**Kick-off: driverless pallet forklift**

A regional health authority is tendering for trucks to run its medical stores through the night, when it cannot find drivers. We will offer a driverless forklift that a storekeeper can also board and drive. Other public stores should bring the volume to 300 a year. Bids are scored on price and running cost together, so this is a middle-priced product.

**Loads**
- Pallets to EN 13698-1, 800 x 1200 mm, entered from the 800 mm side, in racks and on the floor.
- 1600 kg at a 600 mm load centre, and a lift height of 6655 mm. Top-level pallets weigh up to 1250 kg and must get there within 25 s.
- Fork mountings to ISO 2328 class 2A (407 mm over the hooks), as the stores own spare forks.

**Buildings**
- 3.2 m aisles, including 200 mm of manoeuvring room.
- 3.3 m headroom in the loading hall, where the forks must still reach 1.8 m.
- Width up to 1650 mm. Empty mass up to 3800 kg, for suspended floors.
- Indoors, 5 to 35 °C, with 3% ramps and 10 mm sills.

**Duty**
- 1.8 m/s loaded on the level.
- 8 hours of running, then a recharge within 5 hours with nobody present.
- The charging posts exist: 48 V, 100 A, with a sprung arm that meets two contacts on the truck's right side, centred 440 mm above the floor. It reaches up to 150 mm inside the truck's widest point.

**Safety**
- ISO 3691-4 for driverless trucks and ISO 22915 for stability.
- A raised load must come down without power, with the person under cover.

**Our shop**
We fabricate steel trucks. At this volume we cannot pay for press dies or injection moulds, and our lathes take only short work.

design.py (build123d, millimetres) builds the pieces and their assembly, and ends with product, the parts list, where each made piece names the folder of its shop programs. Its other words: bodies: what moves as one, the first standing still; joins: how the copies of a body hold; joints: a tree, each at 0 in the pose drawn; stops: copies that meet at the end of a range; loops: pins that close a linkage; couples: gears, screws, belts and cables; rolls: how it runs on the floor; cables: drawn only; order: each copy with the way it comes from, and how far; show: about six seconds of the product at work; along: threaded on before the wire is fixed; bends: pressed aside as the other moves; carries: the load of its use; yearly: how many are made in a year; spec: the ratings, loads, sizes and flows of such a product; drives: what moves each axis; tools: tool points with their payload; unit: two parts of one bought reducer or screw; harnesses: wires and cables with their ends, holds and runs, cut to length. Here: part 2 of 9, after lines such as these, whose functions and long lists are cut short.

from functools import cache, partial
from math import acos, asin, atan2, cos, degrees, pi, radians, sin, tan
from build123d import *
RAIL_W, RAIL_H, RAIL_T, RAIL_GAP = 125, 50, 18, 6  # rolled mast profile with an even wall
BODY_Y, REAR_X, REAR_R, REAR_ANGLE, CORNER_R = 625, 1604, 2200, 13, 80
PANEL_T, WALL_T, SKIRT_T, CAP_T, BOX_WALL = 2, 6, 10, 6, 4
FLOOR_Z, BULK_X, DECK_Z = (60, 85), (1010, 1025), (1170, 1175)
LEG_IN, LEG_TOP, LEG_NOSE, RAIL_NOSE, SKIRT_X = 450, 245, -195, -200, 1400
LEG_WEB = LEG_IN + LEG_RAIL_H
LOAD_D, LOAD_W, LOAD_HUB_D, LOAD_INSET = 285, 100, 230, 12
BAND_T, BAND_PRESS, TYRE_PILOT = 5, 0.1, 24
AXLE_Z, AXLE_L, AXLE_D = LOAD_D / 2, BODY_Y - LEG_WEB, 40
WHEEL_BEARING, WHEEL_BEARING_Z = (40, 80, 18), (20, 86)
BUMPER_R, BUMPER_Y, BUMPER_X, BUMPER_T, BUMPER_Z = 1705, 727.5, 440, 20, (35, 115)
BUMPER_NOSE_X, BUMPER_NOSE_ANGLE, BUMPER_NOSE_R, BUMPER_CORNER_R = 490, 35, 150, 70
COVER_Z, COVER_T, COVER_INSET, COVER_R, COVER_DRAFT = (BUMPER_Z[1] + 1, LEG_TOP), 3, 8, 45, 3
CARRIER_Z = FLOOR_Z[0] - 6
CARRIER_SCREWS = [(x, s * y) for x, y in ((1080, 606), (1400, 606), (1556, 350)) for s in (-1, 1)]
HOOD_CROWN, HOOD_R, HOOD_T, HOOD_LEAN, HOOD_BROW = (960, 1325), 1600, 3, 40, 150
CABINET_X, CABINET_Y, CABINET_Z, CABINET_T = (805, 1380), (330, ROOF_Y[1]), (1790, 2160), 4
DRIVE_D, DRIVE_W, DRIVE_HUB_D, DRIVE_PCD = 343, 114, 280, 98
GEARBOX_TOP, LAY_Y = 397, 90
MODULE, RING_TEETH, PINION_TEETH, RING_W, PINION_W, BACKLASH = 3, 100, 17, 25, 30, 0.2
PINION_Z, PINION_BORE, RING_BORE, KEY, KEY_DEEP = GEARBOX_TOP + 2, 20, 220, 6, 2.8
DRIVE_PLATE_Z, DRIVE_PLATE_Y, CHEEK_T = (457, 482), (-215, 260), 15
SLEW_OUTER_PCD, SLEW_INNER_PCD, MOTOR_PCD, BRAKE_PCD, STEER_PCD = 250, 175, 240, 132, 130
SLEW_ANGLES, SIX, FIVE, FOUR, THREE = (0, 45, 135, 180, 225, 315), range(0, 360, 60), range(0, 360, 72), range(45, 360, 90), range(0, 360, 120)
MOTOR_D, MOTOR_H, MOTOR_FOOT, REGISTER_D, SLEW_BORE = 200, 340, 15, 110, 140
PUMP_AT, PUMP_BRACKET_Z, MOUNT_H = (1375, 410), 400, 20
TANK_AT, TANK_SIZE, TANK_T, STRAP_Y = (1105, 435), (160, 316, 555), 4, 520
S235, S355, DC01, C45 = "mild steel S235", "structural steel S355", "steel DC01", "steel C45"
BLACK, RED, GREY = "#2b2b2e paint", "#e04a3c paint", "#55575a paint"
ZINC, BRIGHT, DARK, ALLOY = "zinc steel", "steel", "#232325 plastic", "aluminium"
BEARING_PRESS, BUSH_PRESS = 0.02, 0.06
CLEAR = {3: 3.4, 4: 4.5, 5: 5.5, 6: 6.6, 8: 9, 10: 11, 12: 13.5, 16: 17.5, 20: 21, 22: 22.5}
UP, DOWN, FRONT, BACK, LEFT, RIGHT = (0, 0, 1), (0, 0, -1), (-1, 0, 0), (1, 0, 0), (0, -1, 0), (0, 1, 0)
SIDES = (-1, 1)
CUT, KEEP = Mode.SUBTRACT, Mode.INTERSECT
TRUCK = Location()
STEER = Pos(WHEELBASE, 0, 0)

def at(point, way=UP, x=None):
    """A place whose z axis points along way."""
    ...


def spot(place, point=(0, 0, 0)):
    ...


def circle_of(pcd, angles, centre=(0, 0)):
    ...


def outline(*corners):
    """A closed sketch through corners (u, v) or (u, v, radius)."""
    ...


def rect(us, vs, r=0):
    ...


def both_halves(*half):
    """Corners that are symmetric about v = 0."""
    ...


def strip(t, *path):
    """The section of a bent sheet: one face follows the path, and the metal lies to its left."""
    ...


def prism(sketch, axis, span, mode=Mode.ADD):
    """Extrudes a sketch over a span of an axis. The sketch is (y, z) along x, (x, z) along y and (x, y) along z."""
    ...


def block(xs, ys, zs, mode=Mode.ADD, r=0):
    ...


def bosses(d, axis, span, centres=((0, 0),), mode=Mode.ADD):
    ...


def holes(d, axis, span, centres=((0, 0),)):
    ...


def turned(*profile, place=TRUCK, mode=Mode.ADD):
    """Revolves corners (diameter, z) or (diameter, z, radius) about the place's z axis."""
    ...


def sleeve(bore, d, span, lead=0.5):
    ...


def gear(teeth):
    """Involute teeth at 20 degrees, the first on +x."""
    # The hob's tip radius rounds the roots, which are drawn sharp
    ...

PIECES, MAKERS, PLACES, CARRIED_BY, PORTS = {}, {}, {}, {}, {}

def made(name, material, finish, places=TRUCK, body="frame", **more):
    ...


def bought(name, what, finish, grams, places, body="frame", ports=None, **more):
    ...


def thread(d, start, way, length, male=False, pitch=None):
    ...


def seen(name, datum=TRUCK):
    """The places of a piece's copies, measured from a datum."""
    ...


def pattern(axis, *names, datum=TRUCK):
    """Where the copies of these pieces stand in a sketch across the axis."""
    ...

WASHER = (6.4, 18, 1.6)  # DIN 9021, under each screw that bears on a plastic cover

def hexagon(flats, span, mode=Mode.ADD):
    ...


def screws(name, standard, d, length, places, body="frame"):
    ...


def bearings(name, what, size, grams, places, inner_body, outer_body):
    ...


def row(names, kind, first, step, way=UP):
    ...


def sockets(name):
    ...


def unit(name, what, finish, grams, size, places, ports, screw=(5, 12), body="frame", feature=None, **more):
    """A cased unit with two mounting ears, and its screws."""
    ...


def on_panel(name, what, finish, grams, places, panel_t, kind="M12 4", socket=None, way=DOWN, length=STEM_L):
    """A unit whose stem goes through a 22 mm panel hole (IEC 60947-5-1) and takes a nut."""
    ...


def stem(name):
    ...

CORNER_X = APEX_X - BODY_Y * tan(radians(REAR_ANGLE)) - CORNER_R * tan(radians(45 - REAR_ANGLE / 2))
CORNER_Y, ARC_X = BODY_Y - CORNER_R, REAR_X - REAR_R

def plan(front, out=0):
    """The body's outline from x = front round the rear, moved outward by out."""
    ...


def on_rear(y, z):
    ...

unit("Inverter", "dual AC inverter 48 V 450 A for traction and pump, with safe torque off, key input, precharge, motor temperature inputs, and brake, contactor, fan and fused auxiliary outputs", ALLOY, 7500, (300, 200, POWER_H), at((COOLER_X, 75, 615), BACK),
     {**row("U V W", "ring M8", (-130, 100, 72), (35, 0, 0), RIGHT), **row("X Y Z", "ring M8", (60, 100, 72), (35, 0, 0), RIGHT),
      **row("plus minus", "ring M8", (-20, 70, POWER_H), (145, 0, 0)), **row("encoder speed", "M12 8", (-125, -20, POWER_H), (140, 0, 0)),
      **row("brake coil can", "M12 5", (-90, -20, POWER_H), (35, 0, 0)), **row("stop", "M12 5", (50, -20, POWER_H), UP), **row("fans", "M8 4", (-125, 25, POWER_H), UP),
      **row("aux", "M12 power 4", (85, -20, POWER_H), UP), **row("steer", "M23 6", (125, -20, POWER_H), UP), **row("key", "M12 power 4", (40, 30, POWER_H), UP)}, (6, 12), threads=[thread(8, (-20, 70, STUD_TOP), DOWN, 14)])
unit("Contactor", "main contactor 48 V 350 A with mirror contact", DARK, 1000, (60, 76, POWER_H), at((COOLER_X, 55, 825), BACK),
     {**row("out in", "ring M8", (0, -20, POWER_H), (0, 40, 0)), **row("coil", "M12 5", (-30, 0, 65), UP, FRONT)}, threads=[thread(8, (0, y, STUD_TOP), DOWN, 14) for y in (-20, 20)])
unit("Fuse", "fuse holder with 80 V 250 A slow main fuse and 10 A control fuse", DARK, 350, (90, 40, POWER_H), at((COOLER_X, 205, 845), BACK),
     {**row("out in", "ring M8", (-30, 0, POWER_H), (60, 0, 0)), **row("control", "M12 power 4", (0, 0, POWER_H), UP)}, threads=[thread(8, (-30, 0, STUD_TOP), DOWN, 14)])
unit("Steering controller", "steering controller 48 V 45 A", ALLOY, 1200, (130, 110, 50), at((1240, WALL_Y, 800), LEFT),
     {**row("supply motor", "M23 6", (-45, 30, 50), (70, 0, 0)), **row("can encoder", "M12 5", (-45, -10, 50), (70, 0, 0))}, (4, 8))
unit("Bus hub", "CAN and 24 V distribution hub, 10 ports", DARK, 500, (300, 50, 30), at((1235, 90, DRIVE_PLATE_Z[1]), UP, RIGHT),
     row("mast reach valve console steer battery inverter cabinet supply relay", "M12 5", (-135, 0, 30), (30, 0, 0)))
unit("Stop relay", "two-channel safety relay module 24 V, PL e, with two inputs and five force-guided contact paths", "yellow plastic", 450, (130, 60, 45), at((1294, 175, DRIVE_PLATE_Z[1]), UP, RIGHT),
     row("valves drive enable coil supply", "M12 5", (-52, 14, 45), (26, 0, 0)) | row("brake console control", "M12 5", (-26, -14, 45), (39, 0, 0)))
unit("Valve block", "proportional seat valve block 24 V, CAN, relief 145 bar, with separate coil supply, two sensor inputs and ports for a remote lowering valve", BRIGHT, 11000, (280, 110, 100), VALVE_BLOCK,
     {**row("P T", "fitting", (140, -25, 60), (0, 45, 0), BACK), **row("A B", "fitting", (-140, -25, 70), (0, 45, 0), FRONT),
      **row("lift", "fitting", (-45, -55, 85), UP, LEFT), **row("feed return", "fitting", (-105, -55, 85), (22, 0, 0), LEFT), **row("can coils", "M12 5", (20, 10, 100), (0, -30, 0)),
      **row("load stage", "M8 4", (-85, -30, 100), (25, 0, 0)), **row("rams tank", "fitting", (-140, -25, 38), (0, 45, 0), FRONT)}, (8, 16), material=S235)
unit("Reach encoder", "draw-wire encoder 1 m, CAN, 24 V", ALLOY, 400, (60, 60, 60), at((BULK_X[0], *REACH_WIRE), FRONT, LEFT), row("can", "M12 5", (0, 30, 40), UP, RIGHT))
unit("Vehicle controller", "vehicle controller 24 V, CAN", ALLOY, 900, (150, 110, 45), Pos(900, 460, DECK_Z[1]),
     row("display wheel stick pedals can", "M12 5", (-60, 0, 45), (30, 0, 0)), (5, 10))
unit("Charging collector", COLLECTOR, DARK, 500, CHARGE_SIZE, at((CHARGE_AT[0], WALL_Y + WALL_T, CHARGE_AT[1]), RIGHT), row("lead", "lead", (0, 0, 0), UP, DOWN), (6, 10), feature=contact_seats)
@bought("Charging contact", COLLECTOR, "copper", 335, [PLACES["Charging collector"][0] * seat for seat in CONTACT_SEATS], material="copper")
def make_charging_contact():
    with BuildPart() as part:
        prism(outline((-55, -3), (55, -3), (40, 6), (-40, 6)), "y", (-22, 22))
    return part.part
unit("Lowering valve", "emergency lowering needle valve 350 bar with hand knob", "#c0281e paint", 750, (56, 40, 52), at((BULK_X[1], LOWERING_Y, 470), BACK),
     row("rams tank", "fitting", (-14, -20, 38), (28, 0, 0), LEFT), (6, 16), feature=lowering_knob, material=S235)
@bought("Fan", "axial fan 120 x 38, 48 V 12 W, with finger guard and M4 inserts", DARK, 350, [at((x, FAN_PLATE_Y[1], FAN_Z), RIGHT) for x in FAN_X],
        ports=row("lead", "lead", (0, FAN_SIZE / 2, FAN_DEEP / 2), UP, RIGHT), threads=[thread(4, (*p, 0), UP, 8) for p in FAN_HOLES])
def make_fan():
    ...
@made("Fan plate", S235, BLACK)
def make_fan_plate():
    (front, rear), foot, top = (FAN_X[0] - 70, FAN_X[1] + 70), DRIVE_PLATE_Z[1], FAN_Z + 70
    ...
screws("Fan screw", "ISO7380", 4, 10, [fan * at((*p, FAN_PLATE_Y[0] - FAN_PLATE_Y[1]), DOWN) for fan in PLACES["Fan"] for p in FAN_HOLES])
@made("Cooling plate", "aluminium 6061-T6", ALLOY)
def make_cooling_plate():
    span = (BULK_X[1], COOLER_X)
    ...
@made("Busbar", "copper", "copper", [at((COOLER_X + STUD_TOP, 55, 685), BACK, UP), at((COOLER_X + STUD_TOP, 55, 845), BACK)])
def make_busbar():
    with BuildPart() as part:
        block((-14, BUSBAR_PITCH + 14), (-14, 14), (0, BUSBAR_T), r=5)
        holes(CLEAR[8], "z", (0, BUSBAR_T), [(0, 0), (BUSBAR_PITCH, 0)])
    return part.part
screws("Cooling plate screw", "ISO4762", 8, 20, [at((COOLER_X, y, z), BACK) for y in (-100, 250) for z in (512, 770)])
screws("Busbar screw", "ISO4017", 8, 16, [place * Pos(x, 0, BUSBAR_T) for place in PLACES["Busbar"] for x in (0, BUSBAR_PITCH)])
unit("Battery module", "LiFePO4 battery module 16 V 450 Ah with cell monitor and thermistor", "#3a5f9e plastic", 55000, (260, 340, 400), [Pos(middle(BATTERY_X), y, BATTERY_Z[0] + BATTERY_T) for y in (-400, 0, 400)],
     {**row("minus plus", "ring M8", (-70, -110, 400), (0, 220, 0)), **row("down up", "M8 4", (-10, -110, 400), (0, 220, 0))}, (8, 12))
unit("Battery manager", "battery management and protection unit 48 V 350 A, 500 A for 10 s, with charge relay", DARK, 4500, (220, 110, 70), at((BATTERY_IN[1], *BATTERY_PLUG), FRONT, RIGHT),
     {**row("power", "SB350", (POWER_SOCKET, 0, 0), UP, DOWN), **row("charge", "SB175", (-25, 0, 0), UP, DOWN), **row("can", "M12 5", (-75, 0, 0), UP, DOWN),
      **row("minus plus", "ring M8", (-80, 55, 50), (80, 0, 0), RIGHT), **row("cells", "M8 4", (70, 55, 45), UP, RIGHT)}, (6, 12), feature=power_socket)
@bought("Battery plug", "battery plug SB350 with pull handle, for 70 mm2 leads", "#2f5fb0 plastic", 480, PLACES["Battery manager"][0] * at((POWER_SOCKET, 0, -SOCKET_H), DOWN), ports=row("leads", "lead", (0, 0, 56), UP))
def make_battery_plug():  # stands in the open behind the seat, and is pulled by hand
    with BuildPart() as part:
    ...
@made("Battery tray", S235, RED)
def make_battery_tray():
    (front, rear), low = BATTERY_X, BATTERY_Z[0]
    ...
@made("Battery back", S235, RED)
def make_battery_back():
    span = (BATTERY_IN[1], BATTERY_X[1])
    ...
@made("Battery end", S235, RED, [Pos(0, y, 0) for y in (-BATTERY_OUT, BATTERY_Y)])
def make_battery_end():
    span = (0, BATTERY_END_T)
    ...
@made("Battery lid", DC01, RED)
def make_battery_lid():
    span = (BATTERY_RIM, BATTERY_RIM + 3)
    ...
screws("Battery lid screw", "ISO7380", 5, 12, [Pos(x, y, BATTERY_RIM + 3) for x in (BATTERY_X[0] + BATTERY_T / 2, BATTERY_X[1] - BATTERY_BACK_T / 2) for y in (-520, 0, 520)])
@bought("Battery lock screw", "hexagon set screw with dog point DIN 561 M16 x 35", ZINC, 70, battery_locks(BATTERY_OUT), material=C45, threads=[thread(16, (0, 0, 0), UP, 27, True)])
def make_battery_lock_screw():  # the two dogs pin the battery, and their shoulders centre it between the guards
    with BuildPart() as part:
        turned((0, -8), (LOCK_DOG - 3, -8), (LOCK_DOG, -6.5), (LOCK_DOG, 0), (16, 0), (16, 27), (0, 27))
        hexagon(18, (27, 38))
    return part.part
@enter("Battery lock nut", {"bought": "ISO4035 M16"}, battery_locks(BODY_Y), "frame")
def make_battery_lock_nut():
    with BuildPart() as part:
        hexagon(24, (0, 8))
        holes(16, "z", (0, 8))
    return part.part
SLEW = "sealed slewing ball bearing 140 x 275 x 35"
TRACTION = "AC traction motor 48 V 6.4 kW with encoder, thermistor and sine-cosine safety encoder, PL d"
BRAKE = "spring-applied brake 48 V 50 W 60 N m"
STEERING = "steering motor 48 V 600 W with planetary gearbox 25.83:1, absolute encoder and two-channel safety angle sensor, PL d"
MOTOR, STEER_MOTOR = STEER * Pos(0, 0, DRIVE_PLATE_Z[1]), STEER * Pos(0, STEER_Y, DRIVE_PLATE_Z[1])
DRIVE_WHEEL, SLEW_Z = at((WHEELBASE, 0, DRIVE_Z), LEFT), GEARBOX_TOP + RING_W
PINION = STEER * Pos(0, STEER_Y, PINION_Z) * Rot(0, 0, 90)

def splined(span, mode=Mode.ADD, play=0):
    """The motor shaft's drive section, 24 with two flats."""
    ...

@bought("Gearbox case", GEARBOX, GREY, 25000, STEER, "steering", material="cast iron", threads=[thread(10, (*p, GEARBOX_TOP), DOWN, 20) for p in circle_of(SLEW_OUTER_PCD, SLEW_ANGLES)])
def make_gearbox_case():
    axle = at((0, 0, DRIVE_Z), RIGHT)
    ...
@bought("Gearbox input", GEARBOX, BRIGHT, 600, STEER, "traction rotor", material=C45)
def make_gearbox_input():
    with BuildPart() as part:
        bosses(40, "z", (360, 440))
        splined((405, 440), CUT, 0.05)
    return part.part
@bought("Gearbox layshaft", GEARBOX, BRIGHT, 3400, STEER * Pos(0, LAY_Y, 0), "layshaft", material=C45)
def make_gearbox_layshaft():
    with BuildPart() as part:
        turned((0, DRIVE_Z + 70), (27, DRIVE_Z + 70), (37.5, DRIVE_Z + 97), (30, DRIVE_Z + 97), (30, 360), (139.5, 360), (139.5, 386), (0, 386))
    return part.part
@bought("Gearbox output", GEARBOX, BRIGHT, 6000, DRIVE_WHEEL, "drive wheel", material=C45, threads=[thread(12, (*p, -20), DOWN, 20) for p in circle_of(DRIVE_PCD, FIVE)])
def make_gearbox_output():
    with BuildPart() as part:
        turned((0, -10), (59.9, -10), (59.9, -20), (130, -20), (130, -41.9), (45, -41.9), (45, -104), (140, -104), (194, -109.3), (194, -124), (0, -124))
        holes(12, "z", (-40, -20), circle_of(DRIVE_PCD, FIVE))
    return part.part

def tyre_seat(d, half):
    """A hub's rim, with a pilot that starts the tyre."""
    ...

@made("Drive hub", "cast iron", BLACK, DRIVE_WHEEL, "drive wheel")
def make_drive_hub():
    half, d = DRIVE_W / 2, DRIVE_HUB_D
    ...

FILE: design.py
def make_tread(d, wide, bore):
    with BuildPart() as part:
        turned(*both_halves((bore, wide / 2), (d - 16, wide / 2), (d, wide / 2 - 7)))
    return part.part


def make_band(wide, hub):
    with BuildPart() as part:
        sleeve(hub - BAND_PRESS, hub + 2 * BAND_T, (-wide / 2, wide / 2))
    return part.part


def tyres(name, colour, grams, d, wide, hub, places, body):
    """A polyurethane tread bonded to a steel band, which is pressed onto the hub."""
    what = f"press-on polyurethane tyre {d} x {wide}"
    bought(name, what, colour, 0.45 * grams, places, body, material="TPU")(partial(make_tread, d, wide, hub + 2 * BAND_T))
    bought(name + " band", what, BLACK, 0.55 * grams, places, body, material=S355)(partial(make_band, wide, hub))


tyres("Drive tyre", "#b9814a rubber", 7200, DRIVE_D, DRIVE_W, DRIVE_HUB_D, DRIVE_WHEEL, "drive wheel")


@made("Ring gear", "alloy steel 42CrMo4", BRIGHT, STEER * Pos(0, 0, GEARBOX_TOP), "steering")
def make_ring_gear():
    with BuildPart() as part:
        prism(gear(RING_TEETH), "z", (0, RING_W))
        turned((0, 0), (RING_BORE + 2, 0), (RING_BORE, 1), (RING_BORE, RING_W), (0, RING_W), mode=CUT)
        holes(CLEAR[10], "z", (0, RING_W), circle_of(SLEW_OUTER_PCD, SLEW_ANGLES))
    return part.part


@bought("Slewing ring outer", SLEW, BRIGHT, 4300, STEER * Pos(0, 0, SLEW_Z), "steering", material=C45)
def make_slewing_ring_outer():
    with BuildPart() as part:
        turned((216, 0), (275, 0), (275, 30), (216, 30), (216, 23), (226, 23), (226, 12), (216, 12))
        holes(CLEAR[10], "z", (0, 30), circle_of(SLEW_OUTER_PCD, SLEW_ANGLES))
        holes(18, "z", (19, 30), circle_of(SLEW_OUTER_PCD, SLEW_ANGLES))
    return part.part


@bought("Slewing ring inner", SLEW, BRIGHT, 4900, STEER * Pos(0, 0, SLEW_Z), material=C45, threads=[thread(10, (*p, 35), DOWN, 20) for p in circle_of(SLEW_INNER_PCD, SIX)])
def make_slewing_ring_inner():
    with BuildPart() as part:
        turned((SLEW_BORE, 5), (215.9, 5), (215.9, 12.05), (225.9, 12.05), (225.9, 22.95), (215.9, 22.95), (215.9, 35), (SLEW_BORE, 35))
        holes(10, "z", (15, 35), circle_of(SLEW_INNER_PCD, SIX))
    return part.part


@made("Drive register", S355, BRIGHT, STEER * Pos(0, 0, DRIVE_PLATE_Z[0]))
def make_drive_register():  # centres the slewing ring in the bore that centres the motor
    spigot, seat = REGISTER_D - 0.1, SLEW_BORE + BEARING_PRESS
    with BuildPart() as part:
        turned((90, -10), (seat - 2, -10), (seat, -9), (seat, 0), (spigot, 0), (spigot, 10), (spigot - 4, 12), (90, 12))
    return part.part


def motor_case():
    """The frame of the traction and pump motors: foot with four ears, stator pack, tie rods and a slotted end shield."""
    turned((0, 0), (MOTOR_D + 10, 0), (MOTOR_D + 10, 45), (MOTOR_D - 10, 45), (MOTOR_D - 10, 255), (MOTOR_D + 10, 255), (MOTOR_D + 10, MOTOR_H, 8), (0, MOTOR_H))
    bosses(40, "z", (0, MOTOR_FOOT), circle_of(MOTOR_PCD - 8, FOUR))
    bosses(7, "z", (45, 255), circle_of(MOTOR_D, range(22, 360, 90)))
    with Locations((0, 0, 298)):
        with PolarLocations(MOTOR_D / 2 + 5, 20):
            Box(16, 14, 50, mode=CUT)


@bought("Traction motor", TRACTION, GREY, 31000, MOTOR, material="aluminium A380", threads=[thread(6, (*p, MOTOR_H), DOWN, 14) for p in circle_of(BRAKE_PCD, THREE)],
        ports={**row("U V W", "ring M8", (-125, -40, 280), (0, 35, 0)), **row("encoder", "M12 8", (-140, -40, 215), UP, FRONT), **row("safety", "M12 8", (108, 25, 225), UP, RIGHT)})
def make_traction_motor():
    with BuildPart() as part:
        motor_case()
        bosses(REGISTER_D - 0.03, "z", (-8, 0))
        block((-140, -80), (-58, 48), (200, 280))
        block((80, 122), (-25, 25), (205, 245))
        turned((0, -8), (30.1, -8), (30.1, 59.9), (116, 59.9), (116, 250.1), (30.1, 250.1), (30.1, MOTOR_H), (0, MOTOR_H), mode=CUT)
        holes(CLEAR[10], "z", (0, MOTOR_FOOT), circle_of(MOTOR_PCD, FOUR))
        holes(6, "z", (MOTOR_H - 14, MOTOR_H), circle_of(BRAKE_PCD, THREE))
        sockets("Traction motor")
    return part.part


@bought("Traction rotor", TRACTION, BRIGHT, 15000, MOTOR, "traction rotor", material=C45)
def make_traction_rotor():
    with BuildPart() as part:
        turned((0, -42), (30, -42), (30, 60), (115, 60), (115, 250), (30, 250), (30, MOTOR_H + 6), (0, MOTOR_H + 6))
        splined((-72, MOTOR_H + 30))
    return part.part


@bought("Brake body", BRAKE, ZINC, 4800, MOTOR * Pos(0, 0, MOTOR_H), material=S235, ports=row("coil", "M12 5", (-75, 0, 35), UP, FRONT))
def make_brake_body():
    with BuildPart() as part:
        turned((50, 0), (150, 0), (150, 50, 3), (50, 50), (50, 16.2), (118, 16.2), (118, 5.8), (50, 5.8))
        holes(CLEAR[6], "z", (0, 50), circle_of(BRAKE_PCD, THREE))
        sockets("Brake body")
    return part.part


@bought("Brake disc", BRAKE, BRIGHT, 400, MOTOR * Pos(0, 0, MOTOR_H), "traction rotor", material=C45)
def make_brake_disc():
    with BuildPart() as part:
        turned((0, 6), (115, 6), (115, 16), (44, 16), (44, 30), (0, 30))
        splined((6, 30), CUT)
    return part.part


@bought("Steering motor", STEERING, ALLOY, 8500, STEER_MOTOR, material="aluminium A380",
        ports={**row("motor", "M23 6", (-50, 0, 335), UP, FRONT), **row("encoder", "M12 5", (-52, 0, 372), UP, FRONT), **row("safety", "M12 8", (0, 52, 350), UP, RIGHT)})
def make_steering_motor():
    with BuildPart() as part:
        turned((0, -25), (60, -25), (60, 0), (90, 0), (90, 110), (104, 110), (104, 160), (98, 160), (98, 300), (104, 300), (104, 385, 4), (0, 385))
        block((-78, 78), (-22, 22), (0, 12), r=12)
        holes(CLEAR[10], "z", (0, 12), circle_of(STEER_PCD, (0, 180)))
        turned((0, -25), (28.1, -25), (28.1, 9.9), (50.1, 9.9), (50.1, 30.1), (0, 30.1), mode=CUT)
        sockets("Steering motor")
    return part.part


@bought("Steering shaft", STEERING, BRIGHT, 700, PINION, "pinion", material=C45, threads=[thread(8, (0, 0, 0.5), UP, 18)])
def make_steering_shaft():
    carrier = DRIVE_PLATE_Z[1] - PINION_Z + 10
    with BuildPart() as part:
        turned((8, 0.5), (PINION_BORE, 0.5), (PINION_BORE, PINION_W), (28, PINION_W), (28, carrier), (50, carrier), (50, carrier + 20), (0, carrier + 20), (0, 18.5), (8, 18.5))
        block((8, 12.5), (-KEY / 2, KEY / 2), (3, PINION_W - 3))
    return part.part


@made("Steering pinion", "alloy steel 42CrMo4", BRIGHT, PINION, "pinion")
def make_steering_pinion():
    with BuildPart() as part:
        prism(gear(PINION_TEETH), "z", (0, PINION_W))
        turned((0, 0), (PINION_BORE, 0), (PINION_BORE, PINION_W - 0.5), (PINION_BORE + 1, PINION_W), (0, PINION_W), mode=CUT)
        block((0, PINION_BORE / 2 + KEY_DEEP), (-KEY / 2, KEY / 2), (0, PINION_W), CUT)  # DIN 6885 keyway
    return part.part


@bought("Pinion washer", "washer 8.4 x 30 x 3", ZINC, 15, PINION, "pinion", material=S235)
def make_pinion_washer():
    with BuildPart() as part:
        sleeve(8.4, 30, (-3, 0), 0.2)
    return part.part


screws("Pinion screw", "ISO4762", 8, 16, [PINION * at((0, 0, -3), DOWN)], "pinion")
screws("Wheel bolt", "ISO4017", 12, 35, [DRIVE_WHEEL * Pos(*p, 0) for p in circle_of(DRIVE_PCD, FIVE)], "drive wheel")
screws("Ring gear screw", "ISO4762", 10, 60, [STEER * Pos(*p, SLEW_Z + 19) for p in circle_of(SLEW_OUTER_PCD, SLEW_ANGLES)], "steering")
screws("Slewing screw", "ISO10642", 10, 40, [MOTOR * Pos(*p, 0) for p in circle_of(SLEW_INNER_PCD, SIX)])
screws("Motor screw", "ISO4762", 10, 30, [MOTOR * Pos(*p, MOTOR_FOOT) for p in circle_of(MOTOR_PCD, FOUR)] + [STEER_MOTOR * Pos(*p, 12) for p in circle_of(STEER_PCD, (0, 180))])
screws("Brake screw", "ISO4762", 6, 60, [MOTOR * Pos(*p, MOTOR_H + 50) for p in circle_of(BRAKE_PCD, THREE)])

# ======== Hydraulic supply
PUMP, TANK = Pos(*PUMP_AT, PUMP_BRACKET_Z + MOUNT_H), Pos(*TANK_AT, FLOOR_Z[1])
PUMP_BOLTS = [(x, y) for x in (-35.7, 35.7) for y in (-48, 48)]  # group 2 pump flange, 71.4 x 96
PUMP_OUTLET, OUTLET_D, OUTLET_BOLTS = at((42, 0, -70), BACK), 15, circle_of(35, FOUR)  # group 2 square port flange, four M6 on 35
FILTER_PORT, FILTER_HEAD_L = at((-35, -38, 35), LEFT), 66
TANK_HOLE, GROMMET_BORE, BOSS_HOLE, BOSS_THREAD, BOSS_H, STAND_X, STAND_Y = 30, 24, 45, 42, 14, 105, 122
# The cylinders take 14 litres, and 20 stand above the suction filter.
SUCTION, RETURN, FILLER = TANK * at((TANK_SIZE[0] / 2, -25, 58), BACK, UP), TANK * at((-15, -TANK_SIZE[1] / 2, 105), LEFT, UP), TANK * Pos(25, -95, TANK_SIZE[2])
TANK_BOSSES = [place * Pos(0, 0, BOSS_H) for place in (SUCTION, RETURN, TANK * at((0, 0, 0), DOWN))]
IN_BOSS = [thread(BOSS_THREAD, (0, 0, 0), DOWN, BOSS_H - 2, True, 2)]


@made("Pump bracket", S235, BLACK, Pos(*PUMP_AT, 0))
def make_pump_bracket():
    top = (PUMP_BRACKET_Z - CAP_T, PUMP_BRACKET_Z)
    with BuildPart() as part:
        block((-STAND_X, STAND_X), (-STAND_Y, STAND_Y), top)
        holes(170, "z", top)
        holes(8, "z", top, circle_of(MOTOR_PCD, FOUR))
    return part.part


@made("Pump leg", S235, BLACK, [Pos(*PUMP_AT, 0) * Pos(0, y, 0) for y in (-STAND_Y, STAND_Y - CAP_T)])
def make_pump_leg():
    with BuildPart() as part:
        block((-STAND_X, STAND_X), (0, CAP_T), (FLOOR_Z[1], PUMP_BRACKET_Z - CAP_T))
        prism(outline((-65, 345, 15), (-30, 130, 15), (30, 130, 15), (65, 345, 15)), "y", (0, CAP_T), CUT)
    return part.part


@bought("Rubber mount", "bonded rubber mount 30 x 20, M8 stud and socket", "black rubber", 45, [PUMP * Pos(*p, 0) for p in circle_of(MOTOR_PCD, FOUR)],
        threads=[thread(8, (0, 0, -MOUNT_H), DOWN, 10, True), thread(8, (0, 0, 0), DOWN, 11)])
def make_rubber_mount():
    with BuildPart() as part:
        turned((8, 0), (30, 0), (30, -MOUNT_H), (8, -MOUNT_H), (8, -MOUNT_H - 10), (0, -MOUNT_H - 10), (0, -11), (8, -11))
    return part.part


@bought("Pump motor", "AC pump motor 48 V 12.5 kW S3 with speed sensor and thermistor", GREY, 48000, PUMP, material="aluminium A380", threads=[thread(8, (*p, 0), UP, 16) for p in PUMP_BOLTS],
        ports={**row("Z Y X", "ring M8", (-125, -20, 250), (0, 0, 35), FRONT), **row("speed", "M12 8", (-110, -35, 215), UP, LEFT)})
def make_pump_motor():
    with BuildPart() as part:
        motor_case()
        block((-125, -80), (-35, 35), (200, 335))
        holes(CLEAR[8], "z", (0, MOTOR_FOOT), circle_of(MOTOR_PCD, FOUR))
        holes(8, "z", (0, 16), PUMP_BOLTS)
        holes(36.6, "z", (0, 35))
        sockets("Pump motor")
    return part.part


@bought("Gear pump", "gear pump group 2, 16 ml, 200 bar", ALLOY, 3800, PUMP, material="aluminium 6061-T6",
        ports=row("in", "fitting", (15, 0, -110), UP, DOWN), threads=[thread(6, spot(PUMP_OUTLET, p), FRONT, 16) for p in OUTLET_BOLTS])
def make_gear_pump():
    with BuildPart() as part:
        block((-45, 45), (-58, 58), (-18, 0), r=8)
        block((-42, 42), (-39, 39), (-110, -18), r=8)
        turned((0, 0), (36.5, 0), (36.5, 5), (17, 5), (15, 32), (0, 32))
        holes(CLEAR[8], "z", (-18, 0), PUMP_BOLTS)
        with Locations(PUMP_OUTLET * Pos(0, 0, -8)):
            Cylinder(OUTLET_D / 2, 16, mode=CUT)
            with Locations(*OUTLET_BOLTS):
                Cylinder(3, 16, mode=CUT)
        sockets("Gear pump")
    return part.part


@bought("Filter head", "pump-mounted filter head 250 bar with bypass and flange seal", ALLOY, 1000, PUMP * PUMP_OUTLET, material="aluminium 6061-T6",
        ports=row("out", "fitting", (-75, -7, 0), UP, DOWN), threads=[thread(22, spot(FILTER_PORT), RIGHT, 16)])
def make_filter_head():
    with BuildPart() as part:
        block((-92, 20), (-38, 22), (0, FILTER_HEAD_L), r=5)
        holes(CLEAR[6], "z", (0, FILTER_HEAD_L), OUTLET_BOLTS)
        holes(OUTLET_D, "z", (0, 16))
        with Locations(FILTER_PORT):
            Cylinder(11, 2 * 16, mode=CUT)
        sockets("Filter head")
    return part.part


@bought("Pressure filter", "screw-in pressure filter 10 micron, 60 l/min, 250 bar", ZINC, 900, PUMP * PUMP_OUTLET * FILTER_PORT, material=S235, threads=[thread(22, (0, 0, 0), DOWN, 14, True)])
def make_pressure_filter():  # changed from behind, with the right panel off
    with BuildPart() as part:
        turned((0, -14), (22, -14), (22, 0), (62, 0), (62, 120, 12), (0, 120))
        hexagon(24, (120, 132))
    return part.part


def tank_body(inset=0):
    with BuildPart(mode=Mode.PRIVATE) as part:
        with Locations((0, 0, TANK_SIZE[2] / 2)):
            Box(*[v - 2 * inset for v in TANK_SIZE])
        fillet(part.edges(), 25 - inset)
        holes(2 * (40 + inset), "y", (-TANK_SIZE[1], TANK_SIZE[1]), [(s * (TANK_SIZE[0] / 2 + 32), TANK_SIZE[2] * k / 3) for s in SIDES for k in (1, 2)])
    return part.part


@made("Oil tank", "HDPE", "#e8e4d4 plastic", TANK)
def make_oil_tank():
    with BuildPart() as part:
        add(tank_body())
        add(tank_body(TANK_T), mode=CUT)
        with Locations(*seen("Tank grommet", TANK)):
            Cylinder(TANK_HOLE / 2, 4 * TANK_T, mode=CUT)
        with Locations(*seen("Tank boss", TANK)):
            Cylinder(BOSS_HOLE / 2, 2 * (BOSS_H + 2 * TANK_T), mode=CUT)
    return part.part


@bought("Tank grommet", "NBR tank grommet 30 x 24 for a 4 mm wall", "black rubber", 5, FILLER, material="rubber NBR")
def make_tank_grommet():
    with BuildPart() as part:
        turned((GROMMET_BORE, 2), (38, 2), (38, 0), (TANK_HOLE, 0), (TANK_HOLE, -TANK_T), (TANK_HOLE + 2.4, -TANK_T), (TANK_HOLE - 1, -TANK_T - 3), (GROMMET_BORE, -TANK_T - 3))
    return part.part


def barbed_stem(length):
    """Squeezes the grommet by 15%, and its barb locks behind it."""
    d, z = GROMMET_BORE + 0.9, -TANK_T - 3
    return (0, -length), (GROMMET_BORE - 1, -length), (GROMMET_BORE - 1, z - 6), (d + 1, z), (d, z), (d, 2)


@bought("Tank boss", "spin-weld tank boss M42 x 2", "#e8e4d4 plastic", 25, TANK_BOSSES, material="HDPE", threads=[thread(BOSS_THREAD, (0, 0, 0), DOWN, BOSS_H - 1, pitch=2)])
def make_tank_boss():
    with BuildPart() as part:
        turned((BOSS_THREAD, 0), (62, 0), (62, -BOSS_H), (BOSS_HOLE, -BOSS_H), (BOSS_HOLE, -BOSS_H - TANK_T), (40, -BOSS_H - TANK_T), (40, 1 - BOSS_H), (BOSS_THREAD, 1 - BOSS_H))
    return part.part


def boss_stud():
    bosses(BOSS_THREAD, "z", (2 - BOSS_H, 0))
    hexagon(50, (0, 9))


@bought("Oil filter", "screw-in suction strainer M42 x 2 with face seal and DN25 hose tail", ALLOY, 500, TANK_BOSSES[0], ports=row("hose", "fitting", (0, 0, 20), UP), threads=IN_BOSS)
def make_oil_filter():
    with BuildPart() as part:
        bosses(39, "z", (-155, 20))
        boss_stud()
        sockets("Oil filter")
    return part.part


@bought("Tank spigot", "swivel tank elbow M42 x 2 with face seal", ZINC, 300, TANK_BOSSES[1], ports=row("hose", "fitting", (15, 0, 36), UP, BACK), threads=IN_BOSS)
def make_tank_spigot():
    with BuildPart() as part:
        turned((0, 0), (32, 0), (32, 50, 5), (0, 50))
        boss_stud()
        sockets("Tank spigot")
    return part.part


@bought("Drain plug", "magnetic drain plug M42 x 2 with face seal", ZINC, 250, TANK_BOSSES[2], material=S235, threads=IN_BOSS)
def make_drain_plug():
    with BuildPart() as part:
        boss_stud()
        hexagon(17, (0, 9), CUT)
    return part.part


@bought("Breather", "push-in filler neck with breather cap", "red plastic", 90, FILLER)
def make_breather():
    with BuildPart() as part:
        turned(*barbed_stem(16), (32, 2), (32, 20), (48, 20), (48, 48, 5), (0, 48))
    return part.part


@made("Tank strap", DC01, ZINC, Pos(BULK_X[1], STRAP_Y, FLOOR_Z[1]))
def make_tank_strap():
    deep, high = TANK_SIZE[0], TANK_SIZE[2]
    with BuildPart() as part:
        prism(strip(PANEL_T, (0, high + 40), (0, high, 4), (deep, high, 2), (deep, 0, 4), (deep + 40, 0)), "y", (-15, 15))
        holes(CLEAR[6], "x", (0, PANEL_T), [(0, high + 25)])
        holes(CLEAR[6], "z", (0, PANEL_T), [(deep + 25, 0)])
    return part.part


@made("Tank stop", S235, BLACK, [TANK * Pos(0, s * (TANK_SIZE[1] / 2 + 4), 0) for s in SIDES])
def make_tank_stop():
    with BuildPart() as part:
        block((-25, 25), (-4, 4), (0, 60))
    return part.part


screws("Pump screw", "ISO4762", 8, 30, [PUMP * at((*p, -18), DOWN) for p in PUMP_BOLTS])
screws("Filter head screw", "ISO4762", 6, 80, [PUMP * PUMP_OUTLET * Pos(*p, FILTER_HEAD_L) for p in OUTLET_BOLTS])
screws("Mount screw", "ISO4762", 8, 25, [PUMP * Pos(*p, MOTOR_FOOT) for p in circle_of(MOTOR_PCD, FOUR)])
screws("Strap screw", "ISO4762", 6, 12, [PLACES["Tank strap"][0] * p for p in (at((PANEL_T, 0, TANK_SIZE[2] + 25), BACK), Pos(TANK_SIZE[0] + 25, 0, PANEL_T))])

# ======== Load wheels
# The bolt clamps the axle's shoulder, both inner rings and both spacers; the outer rings have 0.2 of end float, so the balls take none of it.
AXLES, LOAD_WHEELS = [at((0, s * LEG_WEB, AXLE_Z), (0, s, 0)) for s in SIDES], ["left load wheel", "right load wheel"]
WHEELS = [axle * Pos(0, 0, LOAD_INSET + LOAD_W / 2) for axle in AXLES]
WHEEL_BRAKE = "electromagnetic load-wheel brake 48 V 50 W 250 N m with self-adjusting armature"
HUB_WEB, HUB_RING_W, ARMATURE_PCD, MAGNET_PITCH, MAGNET_D, MAGNET_FOOT, MAGNET_H = 16, 12, 153, 80, (130, 176), 10, 36


def load_hub_profile():
    half, d, seat = LOAD_W / 2, LOAD_HUB_D, WHEEL_BEARING[1]
    shoulder = WHEEL_BEARING_Z[1] - LOAD_INSET - half - 0.1
    bore = both_halves((seat - 8, shoulder), (seat - 0.03, shoulder), (seat - 0.03, half - 1), (seat + 2, half))
    return [*bore[:4], *tyre_seat(d, half), *bore[4:]]


def hub_recesses(stock=0):
    """Each has a raised ring, which is milled from the turned faces: the armature's seat, which sets the air gap, and that of its screws."""
    floor, ring, rim = HUB_WEB - 2, HUB_WEB + stock, LOAD_W * 0.6
    wide = HUB_RING_W - stock / 2
    for s in SIDES:
        turned((108, s * rim), (122, s * floor, 10), (ARMATURE_PCD - HUB_RING_W - 1, s * floor), (ARMATURE_PCD - wide, s * ring), (ARMATURE_PCD + wide, s * ring),
               (ARMATURE_PCD + HUB_RING_W + 1, s * floor), (184, s * floor, 10), (198, s * rim), mode=CUT)


@made("Load hub", "cast iron", BLACK, WHEELS, LOAD_WHEELS)
def make_load_hub():
    with BuildPart() as part:
        turned(*load_hub_profile())
        hub_recesses()
        holes(CLEAR[6], "z", (-HUB_WEB, HUB_WEB), circle_of(ARMATURE_PCD, THREE))
    return part.part


tyres("Load tyre", "#3a322c rubber", 5000, LOAD_D, LOAD_W, LOAD_HUB_D, WHEELS, LOAD_WHEELS)


@made("Load axle", C45, BRIGHT, AXLES)
def make_load_axle():
    with BuildPart() as part:
        turned((CLEAR[20], 0), (48, 0), (50, 1), (50, WHEEL_BEARING_Z[0]), (AXLE_D - 0.02, WHEEL_BEARING_Z[0]), (AXLE_D - 0.02, AXLE_L - 2), (AXLE_D - 2, AXLE_L - 1), (CLEAR[20], AXLE_L - 1))
    return part.part


@made("Axle spacer", C45, BRIGHT, [axle * Pos(0, 0, AXLE_L) for axle in AXLES])
def make_axle_spacer():
    with BuildPart() as part:
        sleeve(AXLE_D + 0.2, 50, (WHEEL_BEARING_Z[1] + WHEEL_BEARING[2] - AXLE_L, 0))
    return part.part


@made("Bearing spacer", C45, BRIGHT, AXLES)
def make_bearing_spacer():
    with BuildPart() as part:
        sleeve(AXLE_D + 0.2, 50, (WHEEL_BEARING_Z[0] + WHEEL_BEARING[2], WHEEL_BEARING_Z[1]))
    return part.part


@bought("Wheel brake", WHEEL_BRAKE, ZINC, 3800, AXLES, material=S235, ports=row("plug", "M8 4", (172, 0, 14), UP, BACK),
        threads=[thread(8, (*p, 0), UP, MAGNET_FOOT) for p in circle_of(MAGNET_PITCH, (90, 270))])
def make_wheel_brake():
    inside, outside = MAGNET_D
    with BuildPart() as part:
        turned((50.2, 0), (outside, 0), (outside, MAGNET_H), (inside, MAGNET_H), (inside, MAGNET_FOOT), (50.2, MAGNET_FOOT))
        prism(outline((80, 0), (172, 0), (172, 26), (150, 26), (150, 8), (80, 8)), "y", (-12, 12))
        holes(8, "z", (0, MAGNET_FOOT), circle_of(MAGNET_PITCH, (90, 270)))
        sockets("Wheel brake")
    return part.part


@bought("Brake armature", WHEEL_BRAKE, BRIGHT, 650, [wheel * Pos(0, 0, -HUB_WEB) for wheel in WHEELS], LOAD_WHEELS, material=S235,
        threads=[thread(6, (*p, 0), DOWN, 9.7) for p in circle_of(ARMATURE_PCD, THREE)])
def make_brake_armature():
    (inside, outside), face = MAGNET_D, MAGNET_H + 0.3 - LOAD_INSET - LOAD_W / 2 + HUB_WEB
    with BuildPart() as part:
        turned((inside, face), (outside, face), (outside, -4), (ARMATURE_PCD + 11, -4), (ARMATURE_PCD + 11, 0), (ARMATURE_PCD - 11, 0), (ARMATURE_PCD - 11, -4), (inside, -4))
        holes(6, "z", (face, 0), circle_of(ARMATURE_PCD, THREE))
    return part.part

@bought("Axle washer", "hardened washer 21 x 37 x 3", ZINC, 17, [axle * Pos(0, 0, AXLE_L + SKIRT_T) for axle in AXLES], material=C45)
def make_axle_washer():
    with BuildPart() as part:
        sleeve(CLEAR[20], 37, (0, 3), 0.2)
    return part.part


screws("Wheel brake screw", "ISO10642", 8, 25, [axle * at((*p, -RAIL_T), DOWN) for axle in AXLES for p in circle_of(MAGNET_PITCH, (90, 270))])
screws("Armature screw", "ISO4762", 6, 40, [wheel * Pos(*p, HUB_WEB) for p in circle_of(ARMATURE_PCD, THREE) for wheel in WHEELS], LOAD_WHEELS * 3)
bearings("Wheel bearing", "ball bearing 6208-2RS 40 x 80 x 18", WHEEL_BEARING, 370, [axle * Pos(0, 0, z) for z in WHEEL_BEARING_Z for axle in AXLES], "frame", LOAD_WHEELS * 2)
screws("Axle bolt", "ISO4017", 20, 150, [washer * Pos(0, 0, 3) for washer in PLACES["Axle washer"]])  # ends 1 short of the roller track


# ======== Bumper and scanners
def bumper_line(inset):
    """The bumper in plan: a nose on each leg, straight sides and an arc about the middle of the load axle."""
    side, slope, turn = BUMPER_Y - inset, radians(BUMPER_NOSE_ANGLE), asin((BUMPER_Y - BUMPER_CORNER_R) / (BUMPER_R - BUMPER_CORNER_R))
    knee, apex = BUMPER_NOSE_X + inset * tan(slope / 2), (BUMPER_R - inset) / cos(turn)
    half = both_halves((knee - 300, 300 * tan(slope) - side), (knee, -side, BUMPER_NOSE_R - inset), (apex - side * tan(turn), -side, BUMPER_CORNER_R - inset))
    return outline(*half[:3], (apex, 0, BUMPER_R - inset), *half[3:])


FRAME_LINE = outline(*plan(0, SKIRT_T + 1))  # what the bumper and its covers keep clear of


@made("Bumper carrier", S235, BLACK)
def make_bumper_carrier():
    span = (CARRIER_Z, FLOOR_Z[0])
    with BuildPart() as part:
        prism(bumper_line(BUMPER_T), "z", span)
        prism(outline(*plan(0, -35)), "z", span, CUT)
        holes(CLEAR[8], "z", span, CARRIER_SCREWS)
        holes(6, "z", span, pattern("z", "Bumper screw"))
    return part.part


@bought("Bumper", "rubber safety edge 20 x 80 on its rail, bent to shape, two-channel switch 24 V", "black rubber", 6500, TRUCK, ports=row("plug", "M8 4", (1667.5, 250, 102), UP, FRONT))
def make_bumper():
    rail = (CARRIER_Z - 4, CARRIER_Z)
    with BuildPart() as part:
        prism(bumper_line(0), "z", BUMPER_Z)
        fillet([e for e in part.edges().filter_by(Plane.XY) if e.center().X > BUMPER_NOSE_X / 2], 14)
        prism(FRAME_LINE, "z", BUMPER_Z, CUT)
        prism(bumper_line(BUMPER_T), "z", (rail[1], BUMPER_Z[1]), CUT)
        prism(bumper_line(BUMPER_T), "z", (BUMPER_Z[0], rail[0]), CUT)
        prism(bumper_line(BUMPER_T + 28), "z", rail, CUT)
        holes(CLEAR[6], "z", rail, pattern("z", "Bumper screw"))
        sockets("Bumper")
    return part.part


# The scanners sit in windows of the skirt and look out through notches in the covers, which give way with the safety edge.
SCANNER_X, SCANNER_PITCH, SCANNER_Z, SCANNER_OUT, SCANNER_TURN = 39, 50, (128, 219), 68, 70
SCANNER_HOODS = [Pos(CORNER_X, s * CORNER_Y, SCANNER_Z[1]) * Rot(0, 0, s * SCANNER_TURN) * Pos(CORNER_R, 0, 0) for s in SIDES] + [Pos(REAR_X, 0, SCANNER_Z[1])]


def scanner_hood(body_r):
    prism(outline(*both_halves((-5, 42), (SCANNER_OUT, 42, 20))), "z", (0, CAP_T))
    r, slant = body_r + SKIRT_T, radians(90 - SCANNER_TURN)
    apex = r / cos(slant) - body_r
    prism(outline((apex - r * tan(slant), -r), (apex, 0, r), (apex - r * tan(slant), r)), "z", (0, CAP_T), CUT)
    holes(CLEAR[5], "z", (0, CAP_T), circle_of(SCANNER_PITCH, (90, 270), (SCANNER_X, 0)))


@made("Scanner hood", S235, BLACK, SCANNER_HOODS[:2])
def make_scanner_hood():
    with BuildPart() as part:
        scanner_hood(CORNER_R)
    return part.part


@made("Rear scanner hood", S235, BLACK, SCANNER_HOODS[2])
def make_rear_scanner_hood():
    with BuildPart() as part:
        scanner_hood(REAR_R)
    return part.part


@bought("Scanner", "safety laser scanner 24 V 4 W, 3 m protective field, with four input pairs that switch its fields", DARK, 670, [hood * Pos(SCANNER_X, 0, 0) for hood in SCANNER_HOODS],
        ports=row("right", "M12 12", (-15, 38, -22), UP, RIGHT) | row("left", "M12 12", (-15, -38, -22), UP, LEFT), threads=[thread(5, (*p, 0), DOWN, 12) for p in circle_of(SCANNER_PITCH, (90, 270))])
def make_scanner():
    with BuildPart() as part:
        block((-38, 38), (-38, 38), (-45, 0), r=12)
        turned((0, -45), (72, -45), (56, -82), (62, -82), (62, -88), (0, -88))
        holes(5, "z", (-12, 0), circle_of(SCANNER_PITCH, (90, 270)))
        sockets("Scanner")
    return part.part


NOTCH_Z, NOTCH_END_D, NOTCH_OUT, NOTCH_X, NOTCH_Y = (132, 182), 80, 16, 1410, (110, 540)  # the notches' round ends are centred outside the bumper
COVER_SEAM = 1315
COVER_SCREWS = [place for s in SIDES for place in (*[at((x, s * (BODY_Y + SKIRT_T + 15), LEG_TOP), UP, (0, s, 0)) for x in (560, 920, COVER_SEAM - 35, COVER_SEAM + 35)],
                                                   Pos(ARC_X, 0, LEG_TOP) * Rot(0, 0, s * 6) * Pos(REAR_R + SKIRT_T + 15, 0, 0))]


def cover_body(inset=0, below=0):
    low, top, lean = COVER_Z[0] - below, COVER_Z[1] - inset, tan(radians(COVER_DRAFT))
    with BuildPart(mode=Mode.PRIVATE) as part:
        loft([Pos(0, 0, z) * bumper_line(COVER_INSET + inset + (z - COVER_Z[0]) * lean) for z in (low, top)], ruled=True)
        fillet(part.edges().group_by(Axis.Z)[-1].sort_by(Axis.X)[1:], COVER_R - inset)
    return part.part


def notches():
    """Each notch's zone in plan, with the line that its round ends are centred on."""
    far = 2 * BUMPER_R
    zones = [rect((NOTCH_X, far), ys) for ys in ((-far, -NOTCH_Y[1]), (-NOTCH_Y[0], NOTCH_Y[0]), (NOTCH_Y[1], far))]
    return [(zone, Wire((zone & bumper_line(-NOTCH_OUT).outer_wire()).edges())) for zone in zones]


def bumper_cover(xs, ys):
    add(cover_body())
    add(cover_body(COVER_T, 5), mode=CUT)
    prism(FRAME_LINE, "z", COVER_Z, CUT)
    block(xs, ys, COVER_Z, KEEP)
    holes(CLEAR[6], "z", COVER_Z, pattern("z", "Bumper cover screw"))


@made("Left bumper cover", "ABS", "#2f2f32 plastic")
def make_left_bumper_cover():
    with BuildPart() as part:
        bumper_cover((0, COVER_SEAM - 1), (-BUMPER_Y, 0))
    return part.part


@made("Right bumper cover", "ABS", "#2f2f32 plastic")
def make_right_bumper_cover():
    with BuildPart() as part:
        bumper_cover((0, COVER_SEAM - 1), (0, BUMPER_Y))
    return part.part


@made("Rear bumper cover", "ABS", "#2f2f32 plastic")
def make_rear_bumper_cover():
    with BuildPart() as part:
        bumper_cover((COVER_SEAM + 1, BUMPER_R), (-BUMPER_Y, BUMPER_Y))
        for zone, line in notches():
            prism(zone, "z", NOTCH_Z, CUT)
            holes(NOTCH_END_D, "z", NOTCH_Z, [line @ 0, line @ 1])
    return part.part


@made("Cover lug", S235, BLACK, [place * Pos(0, 0, -COVER_T) for place in COVER_SCREWS])
def make_cover_lug():
    with BuildPart() as part:
        block((-15, 15), (-15, 15), (-SKIRT_T, 0))
        holes(6, "z", (-SKIRT_T, 0))
    return part.part


screws("Bumper cover screw", "ISO7380", 6, 12, [place * Pos(0, 0, WASHER[2]) for place in COVER_SCREWS])
screws("Carrier screw", "ISO4017", 8, 20, [at((*p, CARRIER_Z), DOWN) for p in CARRIER_SCREWS])
screws("Bumper screw", "ISO7380", 6, 10, [at((*p, CARRIER_Z - 4), DOWN) for p in [(x, s * (BUMPER_Y - 35)) for x in (560, 940, 1320) for s in SIDES] + circle_of(2 * (BUMPER_R - 35), (-16, -7, 7, 16))])
screws("Scanner screw", "ISO7380", 5, 16, [place * Pos(*p, CAP_T) for place in PLACES["Scanner"] for p in circle_of(SCANNER_PITCH, (90, 270))])

# ======== Control cabinet
CABINET_BACK, DOOR_Y = CABINET_Y[0] + CABINET_T, CABINET_Y[1] + PANEL_T
CABINET_IN_Z = (CABINET_Z[0] + CABINET_T, CABINET_Z[1] - CABINET_T)
CONDUITS = [(1245, 490, 1450), (1335, 555, 1520)]  # x under the cabinet, y, and z at the pillar
ROOF_ENTRY, GROMMET_HOLE = (385, 2085), 36
DOOR_BAR, ANTENNA_Y, ANTENNA_X, ANTENNA_Z = 15, CABINET_Y[0] - CABINET_T, (705, 865), (1800, 2140)
BOARD, BOARD_SIZE, BOARD_T, BOARD_LIFT = at((905, CABINET_BACK, 1880), RIGHT, FRONT), (160, 100), 1.6, 10
BOARD_HOLES = [(x * (BOARD_SIZE[0] / 2 - 5), y * (BOARD_SIZE[1] / 2 - 5)) for x in (-1, 0, 1) for y in SIDES]


def in_cabinet(x):
    return at((x, CABINET_BACK, 2050), RIGHT, UP)


def on_door(x, z):
    return at((x, DOOR_Y, z), RIGHT)


unit("Computer", "fanless industrial computer 24 V 60 W with Wi-Fi, CAN and four PoE ports", ALLOY, 2400, (130, 190, 60), in_cabinet(930),
     {**row("lidar camera radio screen", "M12 8", (40, 70, 60), (0, -32, 0)), **row("can safety sounder lamps power", "M12 5", (-35, 75, 60), (0, -35, 0)),
      **row("buttons", "M12 8", (3, 55, 60), UP), **row("upper lower", "SMA", (45, -75, 60), (-30, 0, 0))}, (4, 8))
unit("Safety controller", "two-channel safety controller 24 V 6 W with speed and angle monitor and field-switching outputs", "yellow plastic", 600, (110, 130, 70), in_cabinet(1150),
     {**row("left right rear", "M12 12", (-30, -45, 70), (0, 30, 0)), **row("bumper", "M12 5", (-30, 45, 70), UP), **row("data board stop relay", "M12 5", (30, -45, 70), (0, 30, 0)),
      **row("seat", "M12 5", (0, -30, 70), UP), **row("speed angle", "M12 8", (0, 0, 70), (0, 30, 0))}, (4, 8))
unit("Converter", "isolated DC converter 48 V to 24 V 240 W with fuses", ALLOY, 900, (130, 80, 50), in_cabinet(1295),
     row("in hub out", "M12 power 4", (-40, 0, 50), (35, 0, 0)), (4, 8))


@made("Interface board", "FR4", "green", BOARD * Pos(0, 0, BOARD_LIFT))
def make_interface_board():
    with BuildPart() as part:
        Box(*BOARD_SIZE, BOARD_T, align=(Align.CENTER, Align.CENTER, Align.MIN))
        holes(3.2, "z", (0, BOARD_T), BOARD_HOLES)
    return part.part


@bought("Board spacer", "hexagon spacer M3 x 10, male and female", "brass", 2, [BOARD * Pos(*p, 0) for p in BOARD_HOLES], material="brass C360",
        threads=[thread(3, (0, 0, 0), DOWN, CABINET_T, True), thread(3, (0, 0, BOARD_LIFT), DOWN, 7)])
def make_board_spacer():
    with BuildPart() as part:
        hexagon(5.5, (0, BOARD_LIFT))
        bosses(3, "z", (-CABINET_T, 0))
        holes(3, "z", (BOARD_LIFT - 7, BOARD_LIFT))
    return part.part


@on_panel("Screen", "7 inch touch screen, PoE 7 W", "#1b2233 plastic", 700, [on_door(1190, 2030)], PANEL_T, "M12 8")
def make_screen():
    with BuildPart() as part:
        block((-105, 105), (-75, 75), (0, 14), r=8)
        block((-80, 80), (-50, 50), (13, 14), CUT)
        stem("Screen")
    return part.part


STOP_Z = 1585
PILLAR_STOP = on_rear(470, STOP_Z) * Pos(0, 0, -PANEL_T)
CONSOLE_STOP = Pos(HOOD_CROWN[0], -100, HOOD_CROWN[1])  # at the driver's hand


def mushroom(place=TRUCK):
    turned((0, 0), (50, 0), (50, 2), (28, 2), (28, 16), (42, 18), (42, 32, 8), (0, 32), place=place)


@on_panel("Stop button", "emergency stop button 24 V, two break contacts", "red plastic", 80, [on_door(1290, 1870), CONSOLE_STOP, PILLAR_STOP], [PANEL_T, HOOD_T + 0.1, WALL_T + 0.1])
def make_stop_button():
    with BuildPart() as part:
        mushroom()
        stem("Stop button")
    return part.part
